**Kick-off: concrete printing robot for our site crews**

Our crews print single-storey houses for clients, and we build and maintain the field equipment ourselves. We need a construction 3D-printing robot: an arm that travels on ground rails beside the house and lays concrete layer by layer. We will build 10 a year.

**The work**
- Walls up to 12 m long without relaying the track.
- Layers from ground level up to 3.5 m, for gable walls.
- Walls standing up to 3.6 m from the track's centre line, on either side.
- Nozzle speed along the wall: 250 mm/s.
- 210 kg at the tool flange. Our other tools fit ISO 9409-1-125-6-M10, so the flange must too.

**What it connects to**
Our pump trailer follows the robot. It delivers concrete at 10 bar through 25 mm cam couplings, water, oil at up to 180 bar, and 400 V three-phase with 13.5 kW for the robot. The drive amplifiers stand on the trailer.

**Site and transport**
- It stands outdoors for weeks, in rain, grit and splashed concrete.
- It goes by road within the legal width of 2.55 m.
- Without its track the robot weighs less than 4 t. No track piece is longer than 4.5 m or heavier than 600 kg, so that the site forklift can lay it.
- A power cut or a burst hose must not let anything drop.

**Ownership**
We keep machines for 15 years. Every part must be replaceable from our own drawings or from trade catalogues, so a closed, ready-made arm is out. Aim for €240,000 in parts and labour per robot, track included and trailer excluded.

Our shop saws, welds, turns, mills and paints. Regular suppliers cut and bend sheet, cast, forge, extrude, mould, print, cut gears, harden, grind and plate.

**Design reasoning**

**What the brief asks of the machine**

The nozzle must reach ground level and 3.5 m, 3.6 m out to either side. I allow 80 kg for the printing tool; other tools may weigh 210 kg. The robot is estimated at 3.4 t, so about 3.6 t (35 kN) stands on the wheels.

**Getting from the first layer to the last**

1. *The arm stands on a lift.* The links are 1,150 and 1,200 mm, with the shoulder 350 mm from the turning axis: 2,700 mm to the wrist. The nozzle hangs 1,100 mm below the wrist. The wrist bends 125° at most, so over a plumb nozzle the forearm can rise only 35°. With the shoulder at 1,974 mm and the link upright, the nozzle stops at 1,974 + 1,150 + 655 − 1,100 = 2,679 mm. A fixed pedestal 821 mm higher would bring it to 3.5 m, but then it could not go below about 0.6 m. Hence a lift; its stroke of 1,400 mm leaves about 500 mm in hand at the top.

2. *Two double scissor stacks, not one large scissor.* One scissor for this stroke needs 2 m links. Raised to 61°, its feet are 0.97 m apart, which leaves much of the 2.54 m deck overhanging. Two stacks with 1 m links keep pivots at ±1,135 mm at every height.

3. *Oil lifts it.* Electric screws would need their own drives; the trailer already has oil. Four 80 mm cylinders give 4 × 5,027 mm² × 14 MPa × 0.168 × 0.85 = 40 kN at the worst leverage. That exceeds the weight of the whole robot. The S355 cross tubes that take the push, 110 mm with 20 mm walls, see up to 90.5 kN × 275 mm / 109 cm³ = 228 MPa in bending at 180 bar, and about 245 MPa with the twist, against a yield of 345 MPa. A holding valve sits directly on each cylinder, so every hose lies on its pump side.

**Getting 3.6 m sideways**

4. *A cross slide and a beam.* At ground level the wrist reaches 2,197 mm from the turning axis. The head runs along a beam, from 780 to 1,230 mm out. Without a slide the nozzle reaches 3,427 mm, too little; 1,300 mm of slide makes it 4,077 mm. A nozzle straight on the flange would stop at 2,847 mm. In some slide positions the beam could strike the deck, so the controller needs forbidden zones there, still to be mapped.

5. *The beam is slotted aluminium profile.* A welded frame would need milling for its guides. Sawn 40 mm profile with corner brackets needs none, which serves the cost aim. Two cross members between the upper chords stop the head at 780 and 1,230 mm; with the controller alone, a fault could drive its pinion off the rack at 737 mm.

**Staying on the rails**

6. *Eight flanged wheels, 2,420 mm gauge.* This keeps the frame at 2,540 mm, inside the road width. Along the track the outer axles are ±605 mm from the middle. Suppose link arm, forearm, wrist and payload (640 kg, estimated) all act at 2.7 m: 640 × 2.10 = 1,340 kg·m tips it, and (2,300 + 600) × 0.605 = 1,750 kg·m holds it. Hooks under the track add security. The wheels on one rail guide with 3 mm of play; the others float with 13 mm.

7. *Four track sections of 4,021 mm.* Each holds two racks of 2,010.6 mm, so the pitch runs on. Rails 95, runners 187, sleepers 96, strips 25 and racks 69 kg make about 470 kg. The sleepers are 2,540 mm long, which spans the runners (2,420 + 100 = 2,520 mm). Their anchors sit inside the rails, 1,030 mm from the middle and clear of the hooks; anchors outside would take 2,700 mm, 150 mm over the road width.

**What each axis needs and has**

Masses are estimates.

| Axis | Needs | Rated |
|---|---|---|
| Rail | 3.6 t at 0.6 m/s², plus rolling: 2.9 kN, and the trailer's pull, to be measured: above 2.1 kN it needs a drive of its own | 5 kN |
| Slide | 1.7 t at 0.6 m/s², plus friction and tilt: 1.5 kN | 3 kN |
| A1 | 2,900 kg·m² at 1 rad/s²: 2.9 kN·m | 4.6 kN·m |
| A2 | 9.81 × (210×2.35 + 100×2.3 + 150×1.5 + 180×0.55) = 10.3 kN·m | 5.65 kN·m, plus 6.5 to 7 from the balancer |
| A3 | 9.81 × (210×1.2 + 100×1.15 + 150×0.35) = 4.1 kN·m | 5.55 kN·m |
| A4, A5 | 80 kg, all at 1.23 m: 0.97 kN·m | 1.15 and 1.18 kN·m |
| A6 | 121 kg·m² at 1 rad/s²: 0.12 kN·m | 0.69 kN·m |
| Head | 30 kg at 3 m/s²: 90 N, plus hose drag | 450 N |

8. *A gas balancer on A2.* Without it, the A2 motor would fall short by almost half. Its cylinder pulls on a 197 mm crank.

9. *One large servo size for A1 to A3, rail and slide, and one small size for A4 to A6.* Rail and slide also share a 32:1 gearbox. At 300 mm/s the rail motor turns at 1,530 rpm and the slide motor at 3,060, below their 5,000 limit. Fewer kinds of spares serve the cost aim.

10. *The wrist motors sit back.* Those of A4 and A5 are behind the elbow and drive through tubes and 20:62 gears; the A6 motor lies inside the forearm. This keeps their weight off the wrist.

**How the pieces are made**

- *Track, frame, deck:* sawn steel tube and bar with laser-cut plates, welded. Bores that must line up are machined after welding. This needs jigs but no dies, which suits ten a year.
- *Scissor links:* 40 mm S355, plasma-cut, with milled recesses to save weight; three eyes bored in one clamping.
- *Foot, column, link arm, wrist body, swing housing:* ductile iron, sand-cast. Cored hollow shapes take motors and cables; machined faces carry 4 mm of stock.
- *Forearm:* cast A356. The same shape in iron would weigh about 2.6 times as much, out beyond the elbow.
- *Wheels, axles, pins, most wrist shafts:* turned steel; spur gears hobbed and hardened.
- *Wrist adapter, gear case, wrist covers:* aluminium, turned or milled from solid.
- *Head:* laser-cut aluminium plates; stainless pipe, nozzle and spray ring, which face wet concrete.
- *Converter box:* PA12, printed, with no mould to pay for.
- *Bought:* motors, reducers, gearboxes, racks, guides, cylinders, valves, balancer, bearings, mitre gears, belt.

**Cables and hoses**

All lines start at a panel on the undercarriage. The arm's cables hang in a loop to the carriage, rise through the 90 mm bore of A1 and run inside the link arm. The 35 mm concrete hose stays outside, over a hanger on the forearm, where it can be changed quickly.

**Assembly**

1. Weld the track sections, screw on their racks and anchor them.
2. Roll the undercarriage on from the end, because its hooks reach under the track's strips; weld on the track stops.
3. Pin the scissor stacks and cylinders; lower the deck on, with its slide rails.
4. Fit rack, guide blocks, carriage and drive.
5. Build foot, column, link arm, forearm, A6 motor (plugged in beforehand) and wrist; add the other motors, the arm's cables and the balancer, then bolt the arm down.
6. Fit beam plate, beam and head; lay the remaining cables and the hoses.

For service, the A1 to A3 motors draw out with their input gears. The belt lies under its own cover.

**Check against the brief**

- 12 m walls: met, 14 m of travel.
- Ground to 3.5 m: met; 4.02 m at 3.6 m out.
- 3.6 m sideways: met, 4.08 m at ground level, where reach is shortest.
- 250 mm/s: met by rail, slide and head at 300 mm/s; the joined path is to be tested.
- 210 kg: not shown, and to be tested. With the load's centre 0.5 m beyond the wrist, A2 needs 10.3 + 1.03 = 11.3 of 12.15 kN·m, A3 5.15 of 5.55, and A4 and A5 1.03 of 1.15 and 1.18; 0.3 m off its axis, A6 needs 0.62 of 0.69. That leaves only 7 to 13% in hand on estimated masses, before any acceleration. The reducers' bearings are unproven too; both have to be worked out with weighed parts.
- Tool flange: met, six M10 on 125 mm, with an 80 mm pilot and a 10 mm dowel.
- Trailer supply: fits its oil (cylinders for 180 bar), water, concrete (25 mm cam coupling for 40 bar) and 400 V. The trailer must also give 24 V, 48 V and pilot oil at 50 bar, and divide the lift's oil into two equal flows; this is still to be agreed with you. 13.5 kW is to be tested: the eight large and small servos are rated at 5 × 5.5 + 3 × 2.8 = 35.9 kW together, so the controller must share out power, and the highest combined demand has to be worked out.
- Road width: met, 2,540 mm for the robot and for the track sections, which travel flat.
- Under 4 t: 3.4 t estimated, to be weighed.
- Track pieces: met, 4.02 m and about 470 kg.
- Nothing drops: motor brakes and cylinder valves provide for it (at A2, 32 N·m × 256 = 8.2 kN·m plus 6.5 from the balancer, against 11.3); to be tested.
- Outdoor use: sealed wheel bearings and graphite-filled bushes serve it; to be tested. The racks and the slide and head rails lie open to grit and concrete: they need covers and scrapers, which aren't in the model yet.
- Replaceable parts: met for our own pieces and common trade parts. Reducers, lift cylinders and balancer miss it: they are bought to our sizes, so their supply over 15 years is to be secured. The reducers must become catalogue sizes, with the castings' seats to suit and a turned flange on A6 to keep the tool pattern, and the cylinders and balancer need full drawings of our own; the model has neither yet.
- 15 years of service: not shown; fatigue of the lift's welds and the castings, and the life of bearings and reducers, must be calculated.
- €240,000: not costed. Sawn weldments, profile beam and shared drives serve it.

Weak spots, to be put right before release:
- With the arm stretched over the slide's end, one stack may carry nearly all of about 22 kN, against 20 kN rated and 26 kN peak. The controller therefore moves the deck only with the arm drawn in and the slide near its middle, since at the slide's end even a drawn-in arm stands almost wholly on one stack. A safety interlock must also keep the lift's feed and pilot oil off until both are there; its position switches have to be worked out, and the model doesn't have them.
- The scissor rollers are open and held down by weight alone. With 210 kg at full reach along the track, those on the far side carry almost nothing. Keeper rails must hold all eight to their strips; the model has none yet, and their strength and their room beside the links have to be worked out.
- Only rail, lift, slide and head have end stops; the controller alone limits the arm's joints. A1 to A3 need buffered stops, which have to be worked out for a runaway; A1 may lose some swing.

design.py (build123d, millimetres) builds the pieces and their assembly, and ends with product, the parts list, where each made piece names the folder of its shop programs. Its other words: bodies: what moves as one, the first standing still; joins: how the copies of a body hold; joints: a tree, each at 0 in the pose drawn; stops: copies that meet at the end of a range; loops: pins that close a linkage; couples: gears, screws, belts and cables; springs: their two ends; cables: drawn only; order: each copy with the way it comes from, and how far; show: about six seconds of the product at work; stands: false if it is held, hung or bolted down; mounted: what a wall, door or bench holds; yearly: how many are made in a year; spec: the ratings, loads, sizes and flows of such a product; drives: what moves each axis; tools: tool points with their payload; harnesses: wires and cables with their ends, holds and runs, cut to length; tolerances: datums, sizes and fits that matter, by piece. Part 1 of 5:

FILE: design.py
"""Rail-borne concrete printing robot: track, scissor lift, cross slide, six-axis arm, printing beam and sliding head."""

import math
from bisect import bisect
from contextlib import contextmanager
from functools import cache
from itertools import accumulate
from typing import NamedTuple

from build123d import *


PITCH = {3: 0.5, 4: 0.7, 5: 0.8, 6: 1, 8: 1.25, 10: 1.5, 12: 1.75, 16: 2, 20: 1.5, 24: 3}  # ISO 261: coarse, but M20 fine for the sockets
CLEAR = {3: 3.4, 4: 4.5, 5: 5.5, 6: 6.6, 8: 9, 10: 11, 12: 13.5, 16: 17.5, 24: 26}  # ISO 273, medium
CAP_HEAD = {3: (5.5, 2.5), 4: (7, 3), 5: (8.5, 4), 6: (10, 5), 8: (13, 6), 10: (16, 8), 12: (18, 10), 16: (24, 14)}  # ISO 4762: head, key
TAP_RUN_OUT = 3  # pitches of drilled hole under a thread
DRILL_POINT = 140
PRESS, RUN = 0.03, 0.05  # a shaft's excess in a press fit, and its play in a running fit
PIN_PRESS, BEARING_PRESS, PILOT_PLAY = 0.07, 0.01, 0.1  # excess of pivot pins, bushes and shrunk gears (H7/u6) and at a bearing's rings; play of a centring spigot
LEAD_IN = 0.8
EDGE_BREAK = 0.4  # on cut edges that a hand meets; small plates are tumbled instead
STOCK = 4  # on the machined faces of castings
SIDES = (-1, 1)
X, Y, Z = Vector(1, 0, 0), Vector(0, 1, 0), Vector(0, 0, 1)
STANDING = (Align.CENTER, Align.CENTER, Align.MIN)


def facing(normal, x=0, y=0, z=0):
    """The plane through a point that looks along one of the axes."""
    return Plane((x, y, z), x_dir=Y if normal.X else X, z_dir=normal)


def polar(r, angle):
    return r * math.cos(math.radians(angle)), r * math.sin(math.radians(angle))


def ring(count, circle, first=None):
    """A bolt circle; its holes straddle the x axis unless the first one's angle is given."""
    return tuple(polar(circle / 2, (180 / count if first is None else first) + k * 360 / count) for k in range(count))


def grid(dx, dy, about=((0, 0),)):
    return tuple((x + i * dx / 2, y + j * dy / 2) for x, y in about for i in SIDES for j in SIDES)


def row(count, pitch, y=0):
    return tuple(((k - (count - 1) / 2) * pitch, y) for k in range(count))


class Holes(NamedTuple):
    """Like holes in one face. kind: through, bored, tapped, tapped through or reamed; sink: a counterbore's diameter and depth."""
    face: Plane
    at: tuple
    d: float
    depth: float
    kind: str = "through"
    sink: tuple = ()


def cross_holes(d, across, *heights):
    """Pin holes along x through a round piece that stands on the z axis."""
    return Holes(facing(X, across / 2), tuple((0, z) for z in heights), d, across)


class Seat(NamedTuple):
    """A round machined face: its floor, its diameter, the height cleared over it and the cored opening in it. A pilot has a lead-in."""
    floor: Plane
    d: float
    height: float
    opening: float = 0
    pilot: bool = False


class Turned(NamedTuple):
    """A round piece from z = 0 up, as steps of (diameter, z at its end) or cones of (diameter, z, diameter at its end); grooves are (diameter, z, width)."""
    outside: tuple
    inside: tuple = ()
    grooves: tuple = ()
    edge: float = LEAD_IN


class Motor(NamedTuple):
    square: float
    length: float
    pilot: float
    circle: float
    screw: int
    flange: float
    shaft: float
    shaft_length: float
    key: float
    rotor: float


class Reducer(NamedTuple):
    """A cycloidal reducer: the case's flange stands on z = 0, and the carrier's face is at z = height."""
    flange: float
    flange_t: float
    body: float
    height: float
    spigot: float
    carrier: float
    pilot: float
    bore: float
    case_screw: int
    case_at: tuple
    carrier_screw: int
    carrier_at: tuple


class Guide(NamedTuple):
    length: float
    rail_w: float
    rail_h: float
    height: float
    block_w: float
    block_l: float
    screw: int
    rail_at: tuple
    block_at: tuple


class Rack(NamedTuple):
    """A rack with its pinion; back is the distance from the pitch line to the rack's back."""
    module: float
    teeth: int
    width: float
    back: float
    pinion: int

    @property
    def length(self):
        return self.teeth * self.module * math.pi

    @property
    def radius(self):
        return self.pinion * self.module / 2


class OilLine(NamedTuple):
    """A hose to a stack's manifold, and one from there to each cylinder's valve; gallery is the x and z of the manifold's cross drilling."""
    supply: float
    branch: float
    drilling: float
    inlet_y: float
    gallery: tuple
    valve_x: float


SHOULDER_X, SHOULDER_Z, LINK_ARM, FOREARM, FOREARM_DROP, HAND = 350, 675, 1150, 1200, 41, 215
A1, A2, A3, A6 = 9, -27.5, 99, 53
A5 = 90 - A2 - A3  # the flange looks straight down
A1_ZERO = 90  # along the track, away from the foot's connectors
RAIL_TRAVEL, LIFT_STROKE, SLIDE_TRAVEL = 14000, 1400, 1300
RAIL_AT, SLIDE_AT, HEAD_AT, SCISSOR_ANGLE = 2000, -485, 1150, 61
HEAD_RANGE = (780, 1230)

# ---- Motors and reducers
LARGE = Motor(square=180, length=255, pilot=150, circle=215, screw=12, flange=17, shaft=32, shaft_length=58, key=10, rotor=100)
SMALL = Motor(square=125, length=225, pilot=110, circle=145, screw=8, flange=12, shaft=24, shaft_length=50, key=8, rotor=68)
SPIGOT = 5  # height of every centring spigot; its recess is 1 deeper
R1 = Reducer(500, 36, 500, 120, 400, 350, 200, 90, 16, ring(20, 460), 16, ring(16, 300))
R2 = Reducer(400, 31, 350, 155, 300, 310, 200, 46, 12, ring(20, 374), 16, ring(18, 276))
R3 = Reducer(310, 26, 266, 95, 230, 220, 120, 46, 12, ring(16, 288), 16, ring(12, 180))
R4 = Reducer(234, 41, 190, 70, 170, 148, 80, 46, 10, ring(12, 212), 10, ring(8, 124))
R5 = Reducer(210, 45, 178, 95, 170, 156, 116, 30, 8, ring(12, 194), 8, ring(10, 138))
R6 = Reducer(202, 20, 170, 50, 100, 130, 80, 26, 8, ring(8, 186), 10, ring(6, 125))  # ISO 9409-1-125-6-M10
TOOL_FLANGE_D, TOOL_FLANGE_T, TOOL_DOWEL = 160, 14, 10
RATIO = {"A1": 210, "A2": 256, "A3": 252, "A4": 45, "A5": 47, "A6": 89, "gearbox": 32}
SUN_D = 44  # input gears of A1 to A3

# ---- Foot: plan sections are z, half length, half width at the ends, half length of the sides, half width
FOOT, FOOT_PLATE, FOOT_TOP, FOOT_ROOF, FOOT_WALL = 830, 26, 225, 192, 14
FOOT_ROWS = [(20, 412, 262, 170, 352), (186, 404, 176, 150, 280), (202, 396, 164, 147, 270), (210, 378, 150, 142, 256), (220, 236, 104, 104, 236)]
FOOT_HAUNCH = 16  # inside the shoulder, so that the risers feed the walls through it
FOOT_BOLTS = tuple((i * x, j * y) for i in SIDES for j in SIDES for x, y in ((375, 315), (305, 378)))
FOOT_SOLES, FORK_SLOT, FORK_SLOT_AT = grid(680, 660), (186, 72, 26), (286, 140)
SCOOP_W, SCOOP_Y, SCOOP_Z = 220, 246, 92
TOWER_W, TOWER_Y, TOWER_H = 320, (-410, -320), 335
FOOT_PANEL, FOOT_PANEL_D, FOOT_WINDOW = facing(-Y, y=TOWER_Y[0], z=135), 190, 140
FOOT_CLAMP = Holes(facing(-Z, y=-116, z=FOOT_ROOF), ((0, 0),), 8, 12, "tapped")
FOOT_SEATS = [Seat(facing(Z, z=FOOT_TOP), R1.carrier + 30, STOCK, 180), Seat(facing(Z, z=FOOT_TOP - SPIGOT - 1), R1.pilot, SPIGOT + 1, 180, True),
              *(Seat(facing(Z, x, y, FOOT_PLATE - 2), 50, 12) for x, y in FOOT_BOLTS),
              *(Seat(facing(-Z, x, y), 168, STOCK) for x, y in FOOT_SOLES),
              Seat(facing(-Z, z=FOOT_ROOF), 350, STOCK, 180), Seat(FOOT_PANEL, FOOT_PANEL_D + 14, STOCK, FOOT_WINDOW)]
FOOT_HOLES = [Holes(facing(Z, z=FOOT_TOP), R1.carrier_at, CLEAR[16], FOOT_TOP - FOOT_ROOF), Holes(facing(Z, z=FOOT_PLATE - 2), FOOT_BOLTS, CLEAR[24], FOOT_PLATE - 2),
              FOOT_CLAMP, Holes(FOOT_PANEL, ring(4, 168), 6, 12, "tapped")]

# ---- Column, in the foot's coordinates
DRUM_Z, DRUM_TOP, GEAR_ROOM_D, GEAR_ROOM_TOP = FOOT_TOP + R1.height, 410, 390, 390
COLUMN_WALL, SHOULDER_R, RECESS_D = 16, 208, 320
TAIL, TAIL_R, TAIL_BOSS_D, TAIL_FACE_Y = (-438, 630), 78, 104, 104
COLUMN_BACK = [(160, 826), (37, 742), (-190, 700), (-340, 703)]
COLUMN_BELLY = [(-371, 500), (-290, 425), (-235, 385)]
COLUMN_ROWS = [(-540, 24, 104), (-400, 56, 136), (-280, 94, 174), (-100, 106, 216), (130, 116, 250), (350, 120, 262), (580, 120, 262)]  # x, inner and outer face
COLUMN_WINDOW = [(-24, 634), (-132, 470), (-300, 545), (-348, 612)]
CHIN_POCKET = [(100, 420), (266, 420), (420, 494), (300, 496), (205, 552), (100, 552)]
A1_MOTOR = facing(Z, x=-160, z=520)
A2_FACE_Y, LINK_FACE_Y = 115, 115 - R2.height
A2_MOTOR = facing(Y, SHOULDER_X, 160, SHOULDER_Z)
BALANCER_Y, BALANCER_EYE_W, BALANCER_PIN, CRANK = -215, 56, 40, 197
RDC_FACE = Plane((-386, -45, 460), x_dir=-Y, z_dir=(polar(1, 210)[0], 0, polar(1, 210)[1]))
RDC_SCREWS = ((-84, 40), (84, 40))
COLUMN_CLAMPS = Holes(facing(Z, z=DRUM_TOP), ((52, -78), (85, 60), (186, -118), (-100, -128)), 8, 12, "tapped")
COLUMN_SEATS = [Seat(facing(-Z, z=DRUM_Z), R1.flange + 10, STOCK, GEAR_ROOM_D), Seat(facing(-Z, z=DRUM_Z + SPIGOT + 1), R1.spigot, SPIGOT + 1, GEAR_ROOM_D, True),
                Seat(A1_MOTOR.offset(-SPIGOT - 1), LARGE.pilot, SPIGOT + 1, LARGE.pilot - 10, True),
                Seat(A2_MOTOR, RECESS_D - 12, STOCK, LARGE.pilot - 10), Seat(A2_MOTOR.offset(-SPIGOT - 1), LARGE.pilot, SPIGOT + 1, LARGE.pilot - 10, True),
                Seat(facing(-Y, SHOULDER_X, A2_FACE_Y, SHOULDER_Z), R2.carrier + 8, STOCK, LARGE.pilot - 10),
                Seat(facing(-Y, SHOULDER_X, A2_FACE_Y + SPIGOT + 1, SHOULDER_Z), R2.pilot, SPIGOT + 1, LARGE.pilot - 10, True),
                Seat(facing(-Y, TAIL[0], BALANCER_Y + 29, TAIL[1]), TAIL_BOSS_D + 8, STOCK), Seat(facing(-Y, TAIL[0], BALANCER_Y + 99, TAIL[1]), BALANCER_PIN - 5, 70, BALANCER_PIN - 13, True),
                Seat(facing(Y, TAIL[0], TAIL_FACE_Y, TAIL[1]), 96, 36, 54), Seat(facing(Y, TAIL[0], TAIL_FACE_Y - 12, TAIL[1]), 60, 12, 54, True)]
COLUMN_HOLES = [Holes(facing(-Z, z=DRUM_Z), R1.case_at, 16, 27, "tapped"), Holes(A1_MOTOR, ring(4, LARGE.circle), 12, 21, "tapped"),
                Holes(A2_MOTOR, ring(4, LARGE.circle), 12, 21, "tapped"), Holes(A2_MOTOR, R2.carrier_at, CLEAR[16], A2_MOTOR.origin.Y - A2_FACE_Y)]
COLUMN_JIG_HOLES = [Holes(RDC_FACE, RDC_SCREWS, 6, 12, "tapped"), COLUMN_CLAMPS]

# ---- Link arm: x from A2 to A3; rows are x, y0, y1, z0, z1, fullness
LINK_ROWS = [(-206, -286, -46, -206, 206, 6), (60, -290, -46, -202, 202, 6), (200, -298, -50, -182, 182, 6), (350, -308, -92, -157, 157, 5.5), (500, -318, -138, -138, 138, 5),
             (700, -330, -170, -126, 126, 5), (900, -336, -188, -133, 133, 5), (1060, -332, -196, -153, 153, 5.5), (1310, -322, -196, -160, 160, 6)]
LINK_WALL, LINK_FLANGE_T = 12, 36
HOOD_AT, HOOD_R = (-135, -25), 232
FOREARM_FACE_Y = -95
ELBOW_FACE_Y, ELBOW_FLANGE_T, ELBOW_RECESS_D = FOREARM_FACE_Y - R3.height, 32, 240
CRANK_R, CRANK_Y, CRANK_SLOT, ROD_WAY = 64, (-288, -130), 66, 48
LINK_CORE_HOLE = (725, 55)
LINK_CLAMPS = [Holes(facing(-Y, 0, LINK_FACE_Y - LINK_FLANGE_T), ((75, 0),), 8, 12, "tapped"), Holes(facing(-Y, LINK_ARM, ELBOW_FACE_Y - ELBOW_FLANGE_T), ((19, 0),), 8, 12, "tapped")]
LINK_SEATS = [Seat(facing(Y, y=LINK_FACE_Y), R2.flange + 12, STOCK, 280), Seat(facing(Y, y=LINK_FACE_Y - SPIGOT - 1), R2.spigot, SPIGOT + 1, 280, True),
              Seat(facing(Y, LINK_ARM, ELBOW_FACE_Y), R3.carrier + 30, STOCK), Seat(facing(Y, LINK_ARM, ELBOW_FACE_Y - SPIGOT - 1), R3.pilot, SPIGOT + 1, 0, True),
              Seat(facing(-Y, LINK_ARM, ELBOW_FACE_Y - ELBOW_FLANGE_T), ELBOW_RECESS_D - 26, STOCK),
              Seat(facing(-Y, 0, CRANK_Y[0] + 3, CRANK), 64, 3), Seat(facing(-Y, 0, BALANCER_Y, CRANK), BALANCER_PIN, BALANCER_Y - CRANK_Y[0] - 3, 0, True)]
LINK_HOLES = [Holes(facing(Y, y=LINK_FACE_Y), R2.case_at, 12, 22, "tapped"), Holes(facing(Y, LINK_ARM, ELBOW_FACE_Y), R3.carrier_at, CLEAR[16], ELBOW_FLANGE_T),
              Holes(facing(-Y, 0, BALANCER_Y + CRANK_SLOT / 2, CRANK), ((0, 0),), BALANCER_PIN - 5, 36, "bored")]

# ---- Forearm: x from A3 toward the wrist
FOREARM_BACK, FOREARM_NOSE, FOREARM_WALL, SHAFT_OFFSET = -195, 753, 11, 82
FOREARM_ROWS = [(FOREARM_BACK - STOCK, -88, 122, -212, 160, 7), (-90, -90, 128, -206, 160, 7), (40, -90, 130, -196, 156, 6), (200, -100, 128, -182, 128, 4), (400, -116, 120, -164, 90, 2.5),
                (560, -118, 118, -159, 77, 2), (FOREARM_NOSE + STOCK, -119, 119, -160, 78, 2)]
A3_MOTOR = facing(Y, y=135)
WRIST_MOTORS = [facing(-X, FOREARM_BACK, 0, s * SHAFT_OFFSET - FOREARM_DROP) for s in (1, -1)]
NOSE, NOSE_BORE, NOSE_PILOT = facing(X, FOREARM_NOSE, 0, -FOREARM_DROP), 176, 186
NOSE_SCREWS = tuple(polar(106, quarter + a) for quarter in range(0, 360, 90) for a in (30, 60))
LOAD_PADS, LOAD_PAD_Z = (-170, 205), 172  # x of the two pads for extra loads
FOREARM_CLAMPS = Holes(facing(Z, z=LOAD_PAD_Z), ((LOAD_PADS[0], 60), (LOAD_PADS[1], 20)), 8, 14, "tapped")
HANGER = Holes(facing(Y, 482, 128, -20), ((0, 0),), 16, 28, "tapped through")
A6_CABLE_HOLE = (300, 50)
FOREARM_RIMS = (facing(-X, FOREARM_BACK), A3_MOTOR, NOSE)  # machined faces whose edges are broken on the mill
FOREARM_SEATS = [Seat(facing(-Y, y=FOREARM_FACE_Y), R3.flange + 6, STOCK + 2, 210), Seat(facing(-Y, y=FOREARM_FACE_Y + SPIGOT + 1), R3.spigot, SPIGOT + 1, 210, True),
                 Seat(A3_MOTOR, 270, STOCK, LARGE.pilot - 10), Seat(A3_MOTOR.offset(-SPIGOT - 1), LARGE.pilot, SPIGOT + 1, LARGE.pilot - 10, True),
                 Seat(facing(-X, FOREARM_BACK, 17, -26), 430, STOCK), *(Seat(m.offset(-SPIGOT - 1), SMALL.pilot, SPIGOT + 1, SMALL.pilot - 10, True) for m in WRIST_MOTORS),
                 Seat(NOSE, 250, STOCK, NOSE_BORE), Seat(NOSE.offset(-SPIGOT - 1), NOSE_PILOT, SPIGOT + 1, NOSE_BORE, True)]
FOREARM_HOLES = [Holes(facing(-Y, y=FOREARM_FACE_Y), R3.case_at, 12, 22, "tapped"), Holes(A3_MOTOR, ring(4, LARGE.circle), 12, 21, "tapped"),
                 *(Holes(m, ring(4, SMALL.circle), 8, 15, "tapped") for m in WRIST_MOTORS), Holes(NOSE, NOSE_SCREWS, 10, 22, "tapped")]

# ---- Wrist: x from the wrist centre toward the flange
WRIST_D, ADAPTER_X, GEAR_CASE_X, A4_X = 238, FOREARM_NOSE - FOREARM, -365, -270
NECK_X, NECK_D, NECK_FLANGE_T, EYE_R, EYE_Y, EYE_FLOOR, EYE_ROOM = A4_X + R4.height, 104, 16, 80, 55, -41, 111
TUBE_BEARING, TUBE_BEARING_X = (30, 55, 13), -88  # 6006
FORK_GAP, CHEEK_Y, CHEEK_R, SWING_NOSE_X, BELT_CENTRES = 58, 105, 108, HAND - R6.height, 120
SWING_ROWS = [(-CHEEK_R, -100, 100, -CHEEK_R, CHEEK_R, 6), (40, -101, 101, -106, 106, 5), (110, -102, 102, -102, 102, 2.8), (SWING_NOSE_X + STOCK, -102, 102, -102, 102, 2)]
SLEEVE_D, SLEEVE_SCREWS, CHEEK_BEARING = 40, ring(4, 59), (45, 75, 16)  # 6009
OVAL_R = (84, 44)
OVAL_SCREWS = tuple((x, s * z) for x, z in ((-62, 36), (0, 72), (62, 53), (92, 43)) for s in SIDES)
WRIST_BODY_SEATS = [Seat(facing(-X, NECK_X), R4.carrier + 6, STOCK, 44), Seat(facing(-X, NECK_X + SPIGOT + 1), R4.pilot, SPIGOT + 1, 44, True),
                    Seat(facing(-X, TUBE_BEARING_X), TUBE_BEARING[1], TUBE_BEARING_X - NECK_X - SPIGOT - 1, 44, True),
                    Seat(facing(Y, y=EYE_Y), 2 * EYE_R + 8, STOCK, EYE_ROOM), Seat(facing(Y, y=EYE_Y - SPIGOT - 1), R5.pilot, SPIGOT + 1, EYE_ROOM, True),
                    Seat(facing(-Y, y=-EYE_Y), 2 * EYE_R + 8, STOCK, 30), Seat(facing(-Y, y=EYE_FLOOR + 1), SLEEVE_D, EYE_Y + EYE_FLOOR + 1, 30, True)]
WRIST_BODY_HOLES = [Holes(facing(-X, NECK_X), R4.carrier_at, 10, NECK_FLANGE_T, "tapped through"), Holes(facing(Y, y=EYE_Y), R5.carrier_at, 8, 16, "tapped"),
                    Holes(facing(-Y, y=-EYE_Y), SLEEVE_SCREWS, 5, EYE_Y + EYE_FLOOR, "tapped through"), Holes(facing(Y, -162, NECK_D / 2), ((0, 0),), 8, 12, "tapped")]
SWING_SEATS = [Seat(facing(X, SWING_NOSE_X), 230, STOCK, 62), Seat(facing(X, SWING_NOSE_X - SPIGOT - 1), R6.spigot, SPIGOT + 1, 62, True),
               Seat(facing(Y, y=CHEEK_Y), 2 * CHEEK_R + 4, STOCK, R5.body - 10), Seat(facing(Y, y=FORK_GAP - 1), R5.body, CHEEK_Y - FORK_GAP + 1, R5.body - 12, True),
               Seat(facing(-Y, 40, -CHEEK_Y), 264, STOCK), Seat(facing(-Y, y=1 - FORK_GAP), CHEEK_BEARING[1], CHEEK_Y - FORK_GAP + 1, 64, True),
               Seat(facing(-Y, BELT_CENTRES, -EYE_Y), 78, CHEEK_Y - EYE_Y, 32), Seat(facing(-Y, BELT_CENTRES, -24), SLEEVE_D, EYE_Y - 24, 32, True)]
SWING_HOLES = [Holes(facing(X, SWING_NOSE_X), R6.case_at, 8, 12, "tapped"), Holes(facing(Y, y=CHEEK_Y), R5.case_at, 8, 16, "tapped"),
               Holes(facing(-Y, y=-CHEEK_Y), OVAL_SCREWS, 6, 12, "tapped")]
IDLER_D, IDLER_THROW, IDLER_AT = 26, 3, (41, 39.8)  # the belt's tension roller and its screw
SWING_JIG_HOLES = [Holes(facing(-Y, BELT_CENTRES, -EYE_Y), SLEEVE_SCREWS, 5, 10, "tapped"), Holes(facing(-Y, y=-CHEEK_Y), (IDLER_AT,), 6, 12, "tapped")]
SPUR_MODULE, PINION_TEETH, WHEEL_TEETH, WHEEL_W, BACKLASH = 2, 20, 62, 20, 0.12
WHEEL_X, WHEEL_BORE = {"A4": -322, "A5": -352}, {"A4": 45, "A5": 30 - PIN_PRESS}
PINION_BEARING, PINION_TAIL = (20, 42, 12), ADAPTER_X - 35  # 6004
SLEEVE_BEARING, SLEEVE_AT, CROSS_SHAFT_AT, PULLEY_AT, PULLEY_TEETH = (15, 32, 9), 30, 14, 106, 32  # 6002; HTD 5M
LARGE_MITRE, SMALL_MITRE = (2, 36, 29, 49, 30), (1.5, 24, 14, 27, 12)  # module, teeth, front and back face from the apex, bore
PINION_AT = ((0, SHAFT_OFFSET), (0, -SHAFT_OFFSET))
ADAPTER_L, GEAR_CASE_L = GEAR_CASE_X - ADAPTER_X + SPIGOT, A4_X - GEAR_CASE_X
ADAPTER = Turned(((NOSE_PILOT - RUN, SPIGOT), (WRIST_D, ADAPTER_L)), ((SMALL.pilot, SPIGOT + 1), (64, ADAPTER_L)))
ADAPTER_DOWELS = ((-106, 0), (106, 0))
ADAPTER_HOLES = [Holes(facing(Z, z=ADAPTER_L), NOSE_SCREWS, CLEAR[10], ADAPTER_L, sink=(18, 30)), Holes(facing(Z, z=ADAPTER_L), R4.case_at, 10, 27, "tapped"),
                 Holes(facing(Z, z=ADAPTER_L), ADAPTER_DOWELS, 8, ADAPTER_L - SPIGOT, "reamed"), Holes(facing(-Z), ring(4, SMALL.circle), 8, 15, "tapped")]
ADAPTER_SEATS = [seat for x, y in PINION_AT for seat in (Seat(facing(Z, x, y, SPIGOT), 36, ADAPTER_L - SPIGOT), Seat(facing(Z, x, y, ADAPTER_L - 12), 42, 12, 36, True), Seat(facing(-Z, x, y, SPIGOT + 12), 42, SPIGOT + 12, 0, True))]
GEAR_CASE = Turned(((WRIST_D, 32), (WRIST_D - 2, GEAR_CASE_L)), ((160, GEAR_CASE_L - SPIGOT - 1), (R4.spigot, GEAR_CASE_L)))
GEAR_CASE_HOLES = [Holes(facing(-Z), R4.case_at, CLEAR[10], GEAR_CASE_L), Holes(facing(-Z), ADAPTER_DOWELS, 8, 12, "bored")]
GEAR_CASE_SEATS = [Seat(facing(-Z, x, y, 70), 50, 70) for x, y in PINION_AT]
PINION_SHAFT = {axis: Turned(((20, GEAR_CASE_X - PINION_TAIL), (26, x - 1 - PINION_TAIL), ((PINION_TEETH + 2) * SPUR_MODULE, x + WHEEL_W + 1 - PINION_TAIL)), grooves=((19, ADAPTER_X - PINION_TAIL - 1.5, 1.5),), edge=0.5) for axis, x in WHEEL_X.items()}
WHEEL_BLANK = {axis: Turned((((WHEEL_TEETH + 2) * SPUR_MODULE, WHEEL_W),), ((d, WHEEL_W),), edge=0.5) for axis, d in WHEEL_BORE.items()}
TUBE_L = -LARGE_MITRE[2] - WHEEL_X["A5"]
A5_TUBE = Turned(((30, TUBE_BEARING_X - WHEEL_X["A5"]), (36, -LARGE_MITRE[3] - WHEEL_X["A5"]), (30, TUBE_L)), ((16, TUBE_L - 12), (18, TUBE_L)), edge=0.5)
BEARING_SPACER = Turned(((TUBE_BEARING[1] - 0.2, TUBE_BEARING_X - TUBE_BEARING[2] - NECK_X - SPIGOT),), ((48, TUBE_BEARING_X - TUBE_BEARING[2] - NECK_X - SPIGOT),), edge=0.5)
SLEEVE = Turned(((SLEEVE_D - RUN, 25), (72, 33), (49, 46), (CHEEK_BEARING[0], 70)), ((32, 9), (28, 61), (32, 70)), edge=0.5)
SLEEVE_HOLES = Holes(facing(Z, z=33), SLEEVE_SCREWS, CLEAR[5], 8)
THRUST_COLLAR = Turned(((24, 10),), ((12 - PRESS, 10),), edge=0.5)
CROSS_SHAFT = Turned(((12, 13), (15, 25), (19, 77), (15, 115)), edge=0.5)
A5_COVER = Turned(((R5.flange - 2, 15), (R5.flange - 2, 20, R5.flange - 8)),)
A5_COVER_SEATS = [Seat(facing(-Z, z=SPIGOT + 3), R5.spigot, SPIGOT + 3, 0, True)]
A5_COVER_HOLES = [Holes(facing(Z, z=20), ring(4, 188, 0), CLEAR[5], 20, sink=(10, 6)), Holes(facing(Z, z=20), ((0, 0),), 10, 12, "tapped through"),
                  Holes(facing(Z, z=20), ((30, 0),), 8, 12, "tapped through")]
OVAL_COVER_T, OVAL_COVER_EDGE, BELT_ROOM = 34, 4, (BELT_CENTRES + 64, 64, 28)
OVAL_COVER_HOLES = Holes(facing(Z, z=OVAL_COVER_T), OVAL_SCREWS, CLEAR[6], OVAL_COVER_T, sink=(11, 9))
A6_SHAFT_X = ADAPTER_X - SPIGOT + SMALL.shaft_length + 2
COUPLING_D, A6_FLAT = 36, (32, 4.5)  # the flat's length, and its distance from the axis
HUB_PLAY = 0.03  # the A6 coupling and the input gears of A1 to A3 are sold with an F7 bore, and slide onto their motors' shafts
COUPLING_SCREW, SUN_SCREW = (Holes(facing(Y, y=d / 2, z=-35), ((0, 0),), 6, d / 2) for d in (COUPLING_D, SUN_D))  # their set screws, a quarter turn from the key
SUN_L = {"A1": A1_MOTOR.origin.Z - DRUM_Z, "A2": 196, "A3": 290}
COUPLING_PIN, COUPLING_PIN_AT, GEAR_PIN, MITRE_PIN_AT, PULLEY_W = 6, 12, 4, 23, 23  # ISO 8752; from a shaft's end, and from a mitre gear's apex
SLEEVE_PINS_AT, MOTOR_PIN_AT = (24 - COUPLING_PIN_AT, 26 + COUPLING_PIN_AT), -SMALL.shaft_length - 2 - COUPLING_PIN_AT
THRUST_COLLAR_X, COLLAR_PIN_AT = WHEEL_X["A5"] - 10.2, 5
THRUST_COLLAR_HOLES = cross_holes(GEAR_PIN, THRUST_COLLAR.outside[0][0], COLLAR_PIN_AT)
PINION_SHAFT_HOLES = cross_holes(COUPLING_PIN, PINION_BEARING[0], COUPLING_PIN_AT)
CROSS_SHAFT_PINS = [cross_holes(GEAR_PIN, 12, MITRE_PIN_AT - CROSS_SHAFT_AT), cross_holes(GEAR_PIN, 15, PULLEY_AT + PULLEY_W / 2 - CROSS_SHAFT_AT)]
IDLER_ROOM = Seat(facing(-Z, *IDLER_AT, BELT_ROOM[2]), IDLER_D + 2 * IDLER_THROW + 2, BELT_ROOM[2])
LONG_SHAFT_X = FOREARM_BACK - FOREARM + SMALL.shaft_length + 2

# ---- Balancer and converter box
ACCUMULATOR_AT, BALANCER_BARREL, BALANCER_ROD, MANIFOLD_X = (260, 122), 425, 490, 362
PORT_D, PORT_L = 18, 14  # M18 x 1.5
TAIL_PIN = Turned(((BALANCER_PIN - 5 + PIN_PRESS, 68), (BALANCER_PIN - RUN, 70 + BALANCER_EYE_W), (70, 78 + BALANCER_EYE_W)))
CRANK_PIN = Turned(((BALANCER_PIN - 5 + PIN_PRESS, 34), (BALANCER_PIN - RUN, 137.5), (60, 145)))
RDC_BOX, RDC_WALL, RDC_LID_T, RDC_LID_SCREWS = (200, 170, 76), 4, 3, grid(184, 154)
RDC_GASKET, RDC_GAP = 3, 2  # the foam's free thickness, and what the lid's spacers leave of it
RDC_ENTRY, RDC_ENTRY_D = facing(X, RDC_BOX[0] / 2, -20, 50), 32
BOARD, BOARD_Z, BOARD_SCREWS = (130, 110, 1.6), 10, grid(120, 100)
RESOLVER_NETS, DATA_NETS = ("EXC", "GND", "SIN{}", "VMID", "COS{}", "VMID"), ("+24V", "GND", "RS485_A", "RS485_B")

# ---- Track, lower frame and deck
TRACK_RACK, SLIDE_RACK, HEAD_RACK = Rack(5, 128, 50, 44, 24), Rack(3, 254, 30, 26, 20), Rack(2, 90, 20, 22, 46)
SECTION, SECTIONS, RAIL_X, RACK_X = 2 * TRACK_RACK.length, 4, 1210, -950
SLEEPER_T, RUNNER, RAIL_H = 12, 100, 30
RUNNER_TOP = SLEEPER_T + RUNNER
TRACK_RACK_SCREWS, SLEEPERS_AT = row(8, 250), row(4, 1200)
HOOK_GAP = (6, 3)  # beside and under the hook strip
TUBE, FRAME_Z, FRAME_Y, FRAME_INNER_Y, DECK_Y, DECK_INNER_Y, CAP_T = 120, 380, 640, 170, 610, 440, 5
DECK_SLOT, DECK_SLOTS_AT = (220, 50), tuple(p for y, _ in row(3, 240) for p in row(7, 320, y))
WHEEL_D, WHEEL_BEARING, BOGIE_Y, BOGIE_BASE, CHEEK_T = 200, (35, 72, 17), 480, 250, 12  # 6207
AXLE_Z = RUNNER_TOP + RAIL_H + WHEEL_D / 2
# The wheels on the rack's side guide with 3 of play; those on the other rail float by 13, for the gauge's scatter.
WHEEL, FLOATING_WHEEL = (Turned(((WHEEL_D + 24, rim), (WHEEL_D + 24, rim + 4.5, WHEEL_D), (WHEEL_D, 75.5 - rim), (WHEEL_D, 80 - rim, WHEEL_D + 24), (WHEEL_D + 24, 80)), ((72, 17), (64, 63), (72, 80))) for rim in (9, 4))
WHEEL_SPACER = Turned(((45, 46),), ((35.2, 46),), edge=0.5)
AXLE = Turned(((35, 114), (50, 120)), grooves=((33, 4.4, 1.6),))
GEARBOX_L, GEARBOX_PILOT, GEARBOX_SHAFT, GEARBOX_SCREWS = 185, 90, 78, grid(216, 100)
MESH_SETTING = 4  # the gearboxes shift so far in their slots, to set the pinions' backlash
DRIVE_Z = RUNNER_TOP + TRACK_RACK.back + TRACK_RACK.radius
BUFFER = (50, 40)
POST_X, POST_Y, POST_TOP, PANEL, PANEL_T, PANEL_Z = 100, 1400, 1500, (560, 200), 6, 1050
PANEL_SOCKETS = tuple((x, y) for y in (50, 0, -50) for x in range(60, 241, 45))[:-1]
PANEL_UNIONS = ((-60, -55), (-105, -55), (-150, -55), (-60, -12), (-105, -12))  # oil to the two stacks, water, and the two pilot lines
PANEL_COUPLING, PANEL_COUPLING_D = (-225, -30), 48.4
PANEL_EARTHS, CARRIAGE_EARTH = ((45, 85), (240, -50)), (-70, 560)  # the bond to the carriage, and the supply's earth
FOOT_SOCKETS = (*ring(7, 96), (0, 0))
CABLE_SADDLE_H, CABLE_POST_H, TIE_BRIDGE_T = 20, 84, 6

# ---- Scissor lift
SCISSOR, LINK_W, LINK_T, LINK_EYE, LINK_GAP = 1000, 108, 40, 124, 4
RECESS = (320, 62, 7)
PIVOT_X, PIVOT_H, OUTER_Y = 1135, 80, 585
INNER_Y = OUTER_Y - LINK_GAP - LINK_T
PIVOT_Z = FRAME_Z + TUBE + PIVOT_H
SPREAD, STAGE = polar(SCISSOR, SCISSOR_ANGLE)
DECK_Z = PIVOT_Z + 2 * STAGE + PIVOT_H
DECK_TOP = DECK_Z + TUBE
PIN_SEAT, PIN_D, BUSH_D = 35, 40, 44
END_PLAY = 1  # at each bush's flange: it takes up the welded frames' scatter
SCISSOR_PIN = Turned(((PIN_SEAT + PIN_PRESS, LINK_T + 6), (PIN_D - RUN, 91), (76, 97), (44, 101)), grooves=((33, 4.4, 1.6),))
ROLLER_D = 130
ROLLER = Turned(((ROLLER_D, LINK_T),), ((BUSH_D, LINK_T),), edge=2)
CYLINDER_Y, CYLINDER_EYE, CYLINDER_PIN_D, LEVER_T, TORQUE_TUBE = 330, 50, 30, 20, 110
LEVER_AT, CRADLE_AT = (186, 67), (100, 99)  # the cylinder's pins along and across their links
CYLINDER_BARREL, CYLINDER_ROD, PISTON_L, STOP_TUBE_BORE = 640, 660, 40, 64
CYLINDER_CLOSED, CYLINDER_STROKE = 780, 300  # from eye to eye; the ends of the stroke are the lift's stops
LIFT_UNDERRUN, LIFT_OVERRUN = 10, 9  # of the deck, from the encoder's limits to those stops
LIFT_RANGE = (-LIFT_STROKE - LIFT_UNDERRUN, LIFT_OVERRUN)
CYLINDER_PIN = Turned(((CYLINDER_PIN_D - RUN, 98), (45, 104)), grooves=((28.6, 4.4, 1.6),))
VALVE_PAD, VALVE_BLOCK, VALVE_H, VALVE_SPIGOT = facing(-Z, 115, 0, -62), 64, 40, (20, 8)  # a holding valve is flanged to each cylinder's port
VALVE_HOLES = Holes(VALVE_PAD, grid(40, 40), 8, 14, "tapped")
CRADLE_SCREWS, OIL_MANIFOLD = ((130, -35), (130, 35)), (70, 96, 40)
FEED = OilLine(supply=19, branch=16, drilling=8, inlet_y=0, gallery=(-20, 20), valve_x=-12)
PILOT = OilLine(supply=10, branch=10, drilling=4, inlet_y=-24, gallery=(20, 31), valve_x=12)

# ---- Cross slide
SLIDE_GUIDE = Guide(2400, 34, 29, 55, 70, 138, 8, row(15, 160), grid(72, 50))
GUIDE_Y, SEAT_H, BLOCK_PITCH = 590, 25, 260
CARRIAGE, CARRIAGE_T, PAD_D, PAD_H = (1000, 1260), 25, 160, 65
CARRIAGE_Z = DECK_TOP + SEAT_H + SLIDE_GUIDE.height
SLIDE_MOTOR_AT = (370, 510)
BLOCKS_AT = tuple(p for s in SIDES for p in row(4, BLOCK_PITCH, s * GUIDE_Y))
BLOCK_SCREWS = tuple((x + u, y + v) for x, y in BLOCKS_AT for u, v in SLIDE_GUIDE.block_at)
FOOT_PAD = Turned(((PAD_D, PAD_H),), edge=2)
FOOT_PAD_HOLES = Holes(facing(Z, z=PAD_H), row(2, math.dist(*FOOT_BOLTS[:2])), 24, 42, "tapped")

# ---- Printing beam and head: x along the beam from the flange, z up from the flange's face
PROFILE, BEAM_X, CHORD_Y, BEAM_POST, BEAM_PLATE_T = 40, (-150, 1330), 140, 120, 15
POSTS_X = (-130, 245, 605, 781, 957, 1133, 1310)
CROSS_X, SLOT_DEPTH = (*POSTS_X[:2], POSTS_X[-1]), 7
BRACKET, BRACKET_T, BRACKET_HOLE, BRACKETS_AT = 44, 5, 24, [(x, side) for x in POSTS_X for side in SIDES][1:-1]
CHORD_Z = (-BEAM_PLATE_T - PROFILE / 2, -BEAM_PLATE_T - BEAM_POST - 1.5 * PROFILE)
HEAD_STOPS_X = (HEAD_RANGE[0] - PROFILE, HEAD_RANGE[1] + PROFILE)  # cross members between the upper chords, which the head's ties meet; all chords are drilled alike
CROSS_AT = [*((x, z) for z in CHORD_Z[::-1] for x in CROSS_X), *((x, CHORD_Z[0]) for x in HEAD_STOPS_X)]
HEAD_GUIDE, HEAD_GUIDE_X = Guide(1060, 23, 22, 40, 48, 124, 6, row(7, 160), grid(50, 35)), 800
BEAM_PLATE_SCREWS = (-110, 0, 110, 220)
HEAD_RACK_X, HEAD_RACK_SCREWS = 880, row(4, 160)
SADDLE_Z, BRIDGE_Z = CHORD_Z[1] - PROFILE / 2 - HEAD_GUIDE.height, CHORD_Z[0] + PROFILE / 2 + HEAD_GUIDE.height
HEAD_L, HEAD_H, HEAD_Y, HEAD_T, HEAD_SIDE_T = 160, 240, 72, 10, 12
HEAD_BLOCK_SCREWS = tuple((u, s * CHORD_Y + v) for s in SIDES for u, v in HEAD_GUIDE.block_at)
HEAD_SIDE_SCREWS, TIES_AT, STEMS_AT = grid(100, 2 * HEAD_Y + HEAD_SIDE_T), ((0, -40), (0, 40)), row(2, 92)
HEAD_MOTOR_AT = (-140, CHORD_Z[1] - 14 - HEAD_RACK.radius)
HEAD_FLOOR_Z = SADDLE_Z - 2 * HEAD_T - HEAD_H
STEM_L = BRIDGE_Z - SADDLE_Z
PIPE_D, PIPE_WALL, PIPE_PATH = 40, 3, (320, 100, 60, 90)  # upright, bend radius, angle, inlet
NOZZLE = Turned(((40, 44, 56), (56, 80)), ((PIPE_D - 2 * PIPE_WALL, 55), (PIPE_D + 0.2, 80)), edge=0.5)
NOZZLE_HOLES = Holes(facing(X, 28, 0, 68), ((0, 0),), 6, 9, "tapped through")
SPRAY_D, SPRAY_R, SPRAY_ANGLE, SPRAY_TAIL = 8, 66, 300, 60
HANGER_D, HANGER_PATH = HANGER.d, (110, 32, 158)


class Stock(NamedTuple):
    """A length of bar, tube or profile along x: w along y, h along z."""
    kind: str
    w: float
    h: float
    length: float
    wall: float = 0
    holes: tuple = ()


SLEEPER = Stock("rect", 100, SLEEPER_T, 2540, holes=(Holes(facing(Z, z=SLEEPER_T / 2), row(2, 2060), 18, SLEEPER_T),))  # the anchors lie between the hooks' path and the rack's runner
RAIL_RUNNER = Stock("box", RUNNER, RUNNER, SECTION, 4)
RACK_RUNNER = Stock("box", 80, RUNNER, SECTION, 10, (Holes(facing(Z, z=RUNNER / 2), tuple((x + s * SECTION / 4, 0) for s in SIDES for x, _ in TRACK_RACK_SCREWS), 10, 11, "tapped through"),))
RAIL = Stock("rect", 50, RAIL_H, SECTION)
HOOK_STRIP = Stock("rect", 40, 10, SECTION)
LONG_TUBE = Stock("box", TUBE, TUBE, 2 * RAIL_X - TUBE, 5)
FRAME_END = Stock("box", TUBE, TUBE, 2 * (FRAME_Y - CAP_T) + TUBE, 5)
DECK_END = Stock("box", TUBE, TUBE, 2 * (DECK_Y - CAP_T) + TUBE, 5)
OUTER_STRUT = Stock("box", TUBE, TUBE, FRAME_Y - FRAME_INNER_Y - TUBE, 5)
OUTRIGGER = Stock("box", TUBE, TUBE, POST_Y - FRAME_Y - 20, 5)
MIDDLE_STRUT = Stock("box", TUBE, TUBE, 2 * FRAME_INNER_Y - TUBE, 5)
ROLLER_STRIP = Stock("rect", 50, PIVOT_H - ROLLER_D / 2, 720)
GUIDE_SEAT = Stock("rect", 50, SEAT_H, SLIDE_GUIDE.length, holes=(Holes(facing(Z, z=SEAT_H / 2), SLIDE_GUIDE.rail_at, 8, 17, "tapped"),))
CRADLE_TUBE, LEVER_TUBE = (Stock("tube", TORQUE_TUBE, TORQUE_TUBE, 2 * y, 20) for y in (OUTER_Y, INNER_Y))
OUTER_TIE, INNER_TIE = (Stock("tube", 90, 90, 2 * y, 8) for y in (OUTER_Y, INNER_Y))
PANEL_POST = Stock("box", 60, 60, POST_TOP - FRAME_Z - TUBE, 4)
CABLE_BOOM = Stock("box", 40, 40, 300, 3)
CHORD = Stock("profile", PROFILE, PROFILE, BEAM_X[1] - BEAM_X[0], holes=(Holes(facing(Y, -sum(BEAM_X) / 2, PROFILE / 2), tuple((x, 0) for x in (*CROSS_X, *HEAD_STOPS_X)), CLEAR[8], PROFILE),))
BEAM_UPRIGHT = Stock("profile", PROFILE, PROFILE, BEAM_POST, holes=(Holes(facing(Z, z=PROFILE / 2), row(2, BEAM_POST - 2 * BRACKET_HOLE), CLEAR[6], PROFILE),))
CROSS_MEMBER, STEM = (Stock("profile", PROFILE, PROFILE, length, holes=tuple(Holes(facing(X * s, s * length / 2), ((0, 0),), 8, 20, "tapped through") for s in SIDES)) for length in (2 * CHORD_Y - PROFILE, STEM_L))
SLOT_BAR, BRACKET_BAR = (Stock("rect", 12, 6, CHORD.length, holes=(Holes(facing(Z, -sum(BEAM_X) / 2, 0, 3), tuple((x, 0) for x in places), 6, 6, "tapped through"),))
                         for places in ([*BEAM_PLATE_SCREWS, *(HEAD_GUIDE_X + u for u, _ in HEAD_GUIDE.rail_at)], [x + side * (PROFILE / 2 + BRACKET_HOLE) for x, side in BRACKETS_AT]))
LONG_SHAFT_L = PINION_TAIL - 2 - LONG_SHAFT_X
LONG_SHAFT = Stock("tube", 28, 28, LONG_SHAFT_L, 3, (Holes(facing(Z, z=14), row(2, LONG_SHAFT_L - 2 * COUPLING_PIN_AT), COUPLING_PIN, 28),))  # a tube, so that it doesn't whirl at 4200 rpm
A6_SHAFT = Stock("round", 12, 12, -SMALL_MITRE[2] - A6_SHAFT_X)
A6_SHAFT_PIN = Holes(facing(Y, A6_SHAFT.length / 2 + SMALL_MITRE[2] - MITRE_PIN_AT, A6_SHAFT.w / 2), ((0, 0), (THRUST_COLLAR_X + COLLAR_PIN_AT + MITRE_PIN_AT, 0)), GEAR_PIN, A6_SHAFT.w)

# ---- Holes that are drilled, tapped or bored in cut plates
INNER_LINK_BORES, OUTER_LINK_BORES = (PIN_SEAT,) * 3, (PIN_SEAT, BUSH_D, BUSH_D)
LUG_SEATS = [Seat(facing(Z), BUSH_D, LINK_T, 0, True)]
CHEEK_SEATS = [Seat(facing(Z, x), WHEEL_BEARING[0], CHEEK_T, 30, True) for x, _ in row(2, BOGIE_BASE)]
LEVER_SEATS, CRADLE_SEATS = ([Seat(facing(Z, math.hypot(*at)), CYLINDER_PIN_D, LEVER_T, 25, True)] for at in (LEVER_AT, CRADLE_AT))
TRACK_STOP_HOLES = [Holes(facing(-X, 0, FRAME_Z + TUBE / 2 - RUNNER_TOP - RAIL_H, 10), ((0, 0),), 10, 18, "tapped")]
SLIDE_STOP_HOLES = [Holes(facing(Z, z=20), row(2, 140, CARRIAGE_Z + CARRIAGE_T / 2 - DECK_TOP), 10, 20, "tapped through")]
DRIVE_BRACKET_HOLES = [Holes(facing(Z, z=20), GEARBOX_SCREWS, 12, 20, "tapped through")]
CRADLE_PLATE_HOLES = [Holes(facing(Z, z=12), CRADLE_SCREWS, 8, 12, "tapped through")]
CARRIAGE_HOLES = [Holes(facing(Z, z=CARRIAGE_T), BLOCK_SCREWS, CLEAR[8], CARRIAGE_T, sink=(15, 10)), Holes(facing(Z, *SLIDE_MOTOR_AT, CARRIAGE_T), GEARBOX_SCREWS, 12, CARRIAGE_T, "tapped through"),
                  Holes(facing(Z, z=CARRIAGE_T), (CARRIAGE_EARTH,), 6, 12, "tapped")]
PANEL_HOLES = [Holes(facing(Z, z=PANEL_T), PANEL_SOCKETS + PANEL_UNIONS, 20, PANEL_T, "tapped through"), Holes(facing(Z, -110, 45, PANEL_T), row(2, 92), 5, PANEL_T, "tapped through"),
               Holes(facing(Z, z=PANEL_T), PANEL_EARTHS, 6, PANEL_T, "tapped through")]
FOOT_PANEL_HOLES = [Holes(facing(Z, z=PANEL_T), FOOT_SOCKETS, 20, PANEL_T, "tapped through")]
DRAWBAR_HOLES = [Holes(facing(Z, 0, 50, 20), row(2, 92), 5, 12, "tapped")]
HEAD_SIDE_HOLES = [Holes(facing(Y * s, 0, (1 + s) * HEAD_H / 2, HEAD_SIDE_T / 2), row(2, 100), 6, 14, "tapped") for s in SIDES]
BEAM_PLATE_HOLES = [Holes(facing(Z, z=BEAM_PLATE_T), R6.carrier_at, CLEAR[10], BEAM_PLATE_T), Holes(facing(Z, z=BEAM_PLATE_T), ((62.5, 0),), TOOL_DOWEL, BEAM_PLATE_T, "reamed"),
                    Holes(facing(Z, z=BEAM_PLATE_T), tuple((x, s * CHORD_Y) for x in BEAM_PLATE_SCREWS for s in SIDES), CLEAR[6], BEAM_PLATE_T), Holes(facing(Z, z=BEAM_PLATE_T), ((130, 146), (252, 70)), 8, BEAM_PLATE_T, "tapped through")]
SADDLE_HOLES = [Holes(facing(Z, z=HEAD_T), HEAD_BLOCK_SCREWS + HEAD_SIDE_SCREWS, CLEAR[6], HEAD_T), Holes(facing(Z, z=HEAD_T), TIES_AT, CLEAR[8], HEAD_T)]
HEAD_FLOOR_HOLES = [Holes(facing(Z, z=HEAD_T), HEAD_SIDE_SCREWS, CLEAR[6], HEAD_T), Holes(facing(Z, z=HEAD_T), STEMS_AT, CLEAR[8], HEAD_T)]
HOSE_GUIDE_L, HOSE_GUIDE_HALF = 130, ((24, 0), (24, 10), (8, 10), (8, 108), (12, 112), (12, 122))
HOSE_GUIDE_HOLES = [Holes(facing(Z, z=10), HEAD_GUIDE.block_at, CLEAR[6], 10)]


# ---- Sculpted bodies
def section(x, y0, y1, z0, z1, n, mid, slope, side):
    """The outline across X at x: y0 to y1 wide at height mid, z0 to z1 high. n: 2 an ellipse, 3 full, 6 nearly square; (above, below) if they differ. Both halves lean in from mid by slope, the draft."""
    y, half, edges = (y0 + y1) / 2, (y1 - y0) / 2, []
    for high, power in zip((z1 - mid, z0 - mid), n if isinstance(n, tuple) else (n, n)):
        if abs(high) < 1e-6:
            edges.append(Edge.make_line((x, y1, mid), (x, y0, mid)))
            continue
        lean = min(slope * abs(high), 0.6 * half)
        turns = [k * math.pi / 400 for k in range(401)]
        rise = [abs(math.sin(t)) ** (2 / power) if 0 < k < 400 else 0 for k, t in enumerate(turns)]
        fine = [Vector(x, y + (half - lean * r) * math.copysign(abs(math.cos(t)) ** (2 / power), math.cos(t)), mid + high * r) for t, r in zip(turns, rise)]
        run = [0, *accumulate((b - a).length for a, b in zip(fine, fine[1:]))]
        spots = [(bisect(run, s := run[-1] * k / 12) - 1, s) for k in range(1, 12)]
        points = [fine[0], *(fine[i] + (fine[i + 1] - fine[i]) * ((s - run[i]) / (run[i + 1] - run[i])) for i, s in spots), fine[-1]]
        ways = [Vector(0, -lean, way * high).normalized() * (run[-1] / 12) for way in (1, -1)]
        edges.append(Edge.make_spline(points, ways, parameters=list(range(13)), scale=False))
    return Wire([edges[side < 0], Edge.make_line((x, y0, mid), (x, y1, mid))] if side else edges)


def rounded(s, depth, how):
    """Rows that close the end s over depth: a "dome", a barrel about "y" or "z" (which narrows at its tip, for draft), or "flat" with an edge of that radius."""
    x, y0, y1, z0, z1, n, mid = s
    y, out = (y0 + y1) / 2, []
    for f in (0.12, 0.2, 0.3, 0.4, 0.5, 0.6, 0.7, 0.8, 0.87, 0.93, 0.97, 0.99, 1):
        fy, fz = {"dome": (f, f), "y": (1, f), "z": (f, 1 - (1 - f) ** 4 * 1.3), "flat": (1, 1)}[how]
        edge = abs(depth) * (1 - f) * (how == "flat")
        out.append((x + depth * (1 - math.sqrt(1 - f * f)), y + (y0 - y) * fy + edge, y + (y1 - y) * fy - edge, mid + (z0 - mid) * fz + edge, mid + (z1 - mid) * fz - edge, n, mid))
    return out


def even(rows):
    """Rows at even steps, on curves that pass through the given ones and never overshoot them: a loft through uneven sections bulges."""
    flat = [(*r[:5], *(r[5] if isinstance(r[5], tuple) else (r[5], r[5])), r[6]) for r in rows]
    steps = [math.hypot(b[0] - a[0], max(abs(v - u) for u, v in zip(a[1:5], b[1:5]))) for a, b in zip(flat, flat[1:])]
    rates = [[(v - u) / h for u, v in zip(a, b)] for a, b, h in zip(flat, flat[1:], steps)]
    slopes = [rates[0], *([2 * p * q / (p + q) if p * q > 0 else 0 for p, q in zip(a, b)] for a, b in zip(rates, rates[1:])), rates[-1]]
    out, count = [], min(max(round(sum(steps) / 15), 20), 40)
    for i in range(count):
        s, k = i * sum(steps) / (count - 1), 0
        while k < len(steps) - 1 and s > steps[k]:
            s, k = s - steps[k], k + 1
        t, h = s / steps[k], steps[k]
        r = [(1 + 2 * t) * (1 - t) ** 2 * a + t * (1 - t) ** 2 * h * p + t * t * (3 - 2 * t) * b + t * t * (t - 1) * h * q for a, b, p, q in zip(flat[k], flat[k + 1], slopes[k], slopes[k + 1])]
        out.append((*r[:5], (r[5], r[6]), r[7]))
    return out

def laid(rows, wall, start, end, past):
    rows = [(*r[:5], r[5] if len(r) > 5 else 2.5, r[6] if len(r) > 6 else (r[3] + r[4]) / 2) for r in rows]
    if wall:
        slope = lambda k, i: (rows[min(k + 1, len(rows) - 1)][i] - rows[max(k - 1, 0)][i]) / (rows[min(k + 1, len(rows) - 1)][0] - rows[max(k - 1, 0)][0])
        rows = [(r[0], *(r[i] + wall * math.hypot(1, slope(k, i)) * (1 if i % 2 else -1) for i in range(1, 5)), *r[5:]) for k, r in enumerate(rows)]
    for way, how in ((1, start), (-1, end)):
        first, rest = (rows[0], rows[1:]) if way > 0 else (rows[-1], rows[-2::-1])
        first = (first[0] + way * (wall if how else -past * bool(wall)), *first[1:])
        rows = ((rounded(first, way * max(how[0] - wall, 1), how[1]) if how else [first]) + rest)[::way]
    return even(rows)


def body(rows, wall=0.0, start=None, end=None, side=0, past=1.0, draft=1.5, at=Plane.XY):
    """A smooth solid along X through rows (x, y0, y1, z0, z1, n, mid); n and mid may be left off; mid = z0 (a flat bottom) is for solid bodies with square or dome ends only.
    start, end: (depth, "dome", "y", "z" or "flat") closes that end inside the first or last x, round or with an edge radius, and the next row lies further in than depth; None cuts it square and leaves it open.
    With wall: the room inside, which runs past an open end. side: 1 or -1 gives only what lies above or below mid; a room then reaches 1 past it, so that a half shell is the one less the other. at: where X, Y and Z lie."""
    rows = [(*r[:6], r[6] - side * bool(wall)) for r in laid(rows, wall, start, end, past)]
    near = [(rows[max(k - 1, 0)], rows[min(k + 1, len(rows) - 1)]) for k in range(len(rows))]
    steep = [min(math.hypot(1, max(abs(b[1] - a[1]), abs(b[2] - a[2])) / (b[0] - a[0])), 4) for a, b in near]
    return Solid.make_loft([at * section(*r, math.tan(math.radians(draft)) * s, side) for r, s in zip(rows, steep)])


# ---- Features
def outline(points, plane=Plane.XY, radius=0):
    """A sketch of a polygon, with its corners rounded if a radius is given."""
    with BuildSketch(plane) as sketch:
        with BuildLine():
            Polyline(*points, close=True)
        make_face()
        if radius:
            fillet(sketch.vertices(), radius)
    return sketch.sketch


def pad(plane, length, width, radius=0, at=((0, 0),)):
    """A sketch of rectangles."""
    with BuildSketch(plane) as sketch:
        with Locations(*at):
            RectangleRounded(length, width, radius) if radius else Rectangle(length, width)
    return sketch.sketch


def lobe(plane, a, ra, b, rb):
    """A sketch of two circles and the tangents between them."""
    a, b = Vector(a), Vector(b)
    along = (b - a).normalized()
    left, right = (along.rotate(Axis.Z, s * math.degrees(math.acos((ra - rb) / (b - a).length))) for s in (1, -1))
    with BuildSketch(plane) as sketch:
        with BuildLine():
            ThreePointArc(a + left * ra, a - along * ra, a + right * ra)
            Line(a + right * ra, b + right * rb)
            ThreePointArc(b + right * rb, b + along * rb, b + left * rb)
            Line(b + left * rb, a + left * ra)
        make_face()
    return sketch.sketch


def boss(plane, d, start, end, mode=Mode.ADD, at=((0, 0),)):
    """Cylinders along a plane's normal, from start to end."""
    with Locations(*(plane.location * Pos(x, y, min(start, end)) for x, y in at)):
        Cylinder(d / 2, abs(end - start), align=STANDING, mode=mode)


def bore(plane, d, start, end, at=((0, 0),)):
    boss(plane, d, start, end, Mode.SUBTRACT, at)


def cutters(plane, points, at=((0, 0),)):
    """A revolved (r, z) profile at each point of a plane."""
    tool = Solid.revolve(outline(points, Plane.XZ).face(), 360, Axis.Z)
    return [tool.moved(plane.location * Pos(x, y)) for x, y in at]


def drill(*patterns):
    holes = []
    for h in patterns:
        r = h.d / 2
        mouth = [(0, 0), (h.sink[0] / 2, 0), (h.sink[0] / 2, -h.sink[1]), (r, -h.sink[1])] if h.sink else [(0, 0), (r, 0)]
        end = [(r, -h.depth), (0, -h.depth)]
        if h.kind == "tapped":
            core, deep = r - PITCH[h.d] / 2, h.depth + TAP_RUN_OUT * PITCH[h.d]
            end = [(r, -h.depth), (core, -h.depth), (core, -deep), (0, -deep - core / math.tan(math.radians(DRILL_POINT / 2)))]
        holes += cutters(h.face, mouth + end, h.at)
    if holes:
        add(holes, mode=Mode.SUBTRACT)


def machine(seats):
    cuts = []
    for s in seats:
        r = s.d / 2
        mouth = [(r, s.height - LEAD_IN), (r + LEAD_IN, s.height), (0, s.height)] if s.pilot else [(r, s.height + 1), (0, s.height + 1)]
        cuts += cutters(s.floor, [(0, 0), (r, 0), *mouth])
    add(cuts, mode=Mode.SUBTRACT)


def break_edges(piece):
    """Chamfers every edge of a plate's two faces."""
    faces = piece.faces().filter_by(Plane.XY).sort_by(Axis.Z)
    chamfer(faces[0].edges() + faces[-1].edges(), EDGE_BREAK)


def stepped(steps, edge, out=1):
    """The (r, z) line of a row of steps, with every outer corner chamfered; out is -1 in a bore."""
    points, z0 = [], 0
    for k, (d, z1, *cone) in enumerate(steps):
        r0, r1 = d / 2, (cone[0] if cone else d) / 2
        before = out * (r0 - (steps[k - 1][2:] or steps[k - 1])[0] / 2) if k else 2 * edge
        after = out * (r1 - steps[k + 1][0] / 2) if k + 1 < len(steps) else 2 * edge
        c0, c1 = (0 if cone else min(edge, max(rise, 0) / 2) for rise in (before, after))
        points += [(r0 - out * c0, z0), (r0, z0 + c0), (r1, z1 - c1), (r1 - out * c1, z1)]
        z0 = z1
    return list(dict.fromkeys(points))


def turn(sizes):
    """Revolves a round piece and cuts its grooves."""
    inside = stepped(sizes.inside, min(sizes.edge, LEAD_IN), -1) if sizes.inside else [(0, 0), (0, sizes.outside[-1][1])]
    revolve(outline(stepped(sizes.outside, sizes.edge) + inside[::-1], Plane.XZ), Axis.Z)
    for d, z, width in sizes.grooves:
        revolve(pad(Plane.XZ, 10, width, at=[(d / 2 + 5, z + width / 2)]), Axis.Z, mode=Mode.SUBTRACT)


def turned(sizes, *holes):
    with BuildPart() as piece:
        turn(sizes)
        drill(*holes)
    return piece.part


def plate(sketch, thickness, *holes, broken=False):
    with BuildPart() as piece:
        extrude(sketch, thickness, dir=Z)
        if broken:
            break_edges(piece)
        drill(*holes)
    return piece.part


# ---- Arm castings: each is its outer form less its cored room, then machined
def foot_plan(z, a, b, c, d, inset=0):
    a, b, c, d = a - inset, b - 0.7 * inset, c - 0.2 * inset, d - 1.1 * inset
    return outline([(a, -b), (a, b), (c, d), (-c, d), (-a, b), (-a, -b), (-c, -d), (c, -d)], Plane.XY.offset(z), 70 - inset)


def foot_scoop(grown=0):
    """The hollow between the two fork slots."""
    with BuildPart() as scoop:
        extrude(pad(Plane.XY.offset(SCOOP_Z - grown), SCOOP_W + 2 * grown, 300 + 2 * grown, 30 + grown, [(0, SCOOP_Y + 156)]), 200, taper=-2)
        fillet(scoop.edges().group_by(Axis.Z)[0], 14 + grown)
    return scoop.part
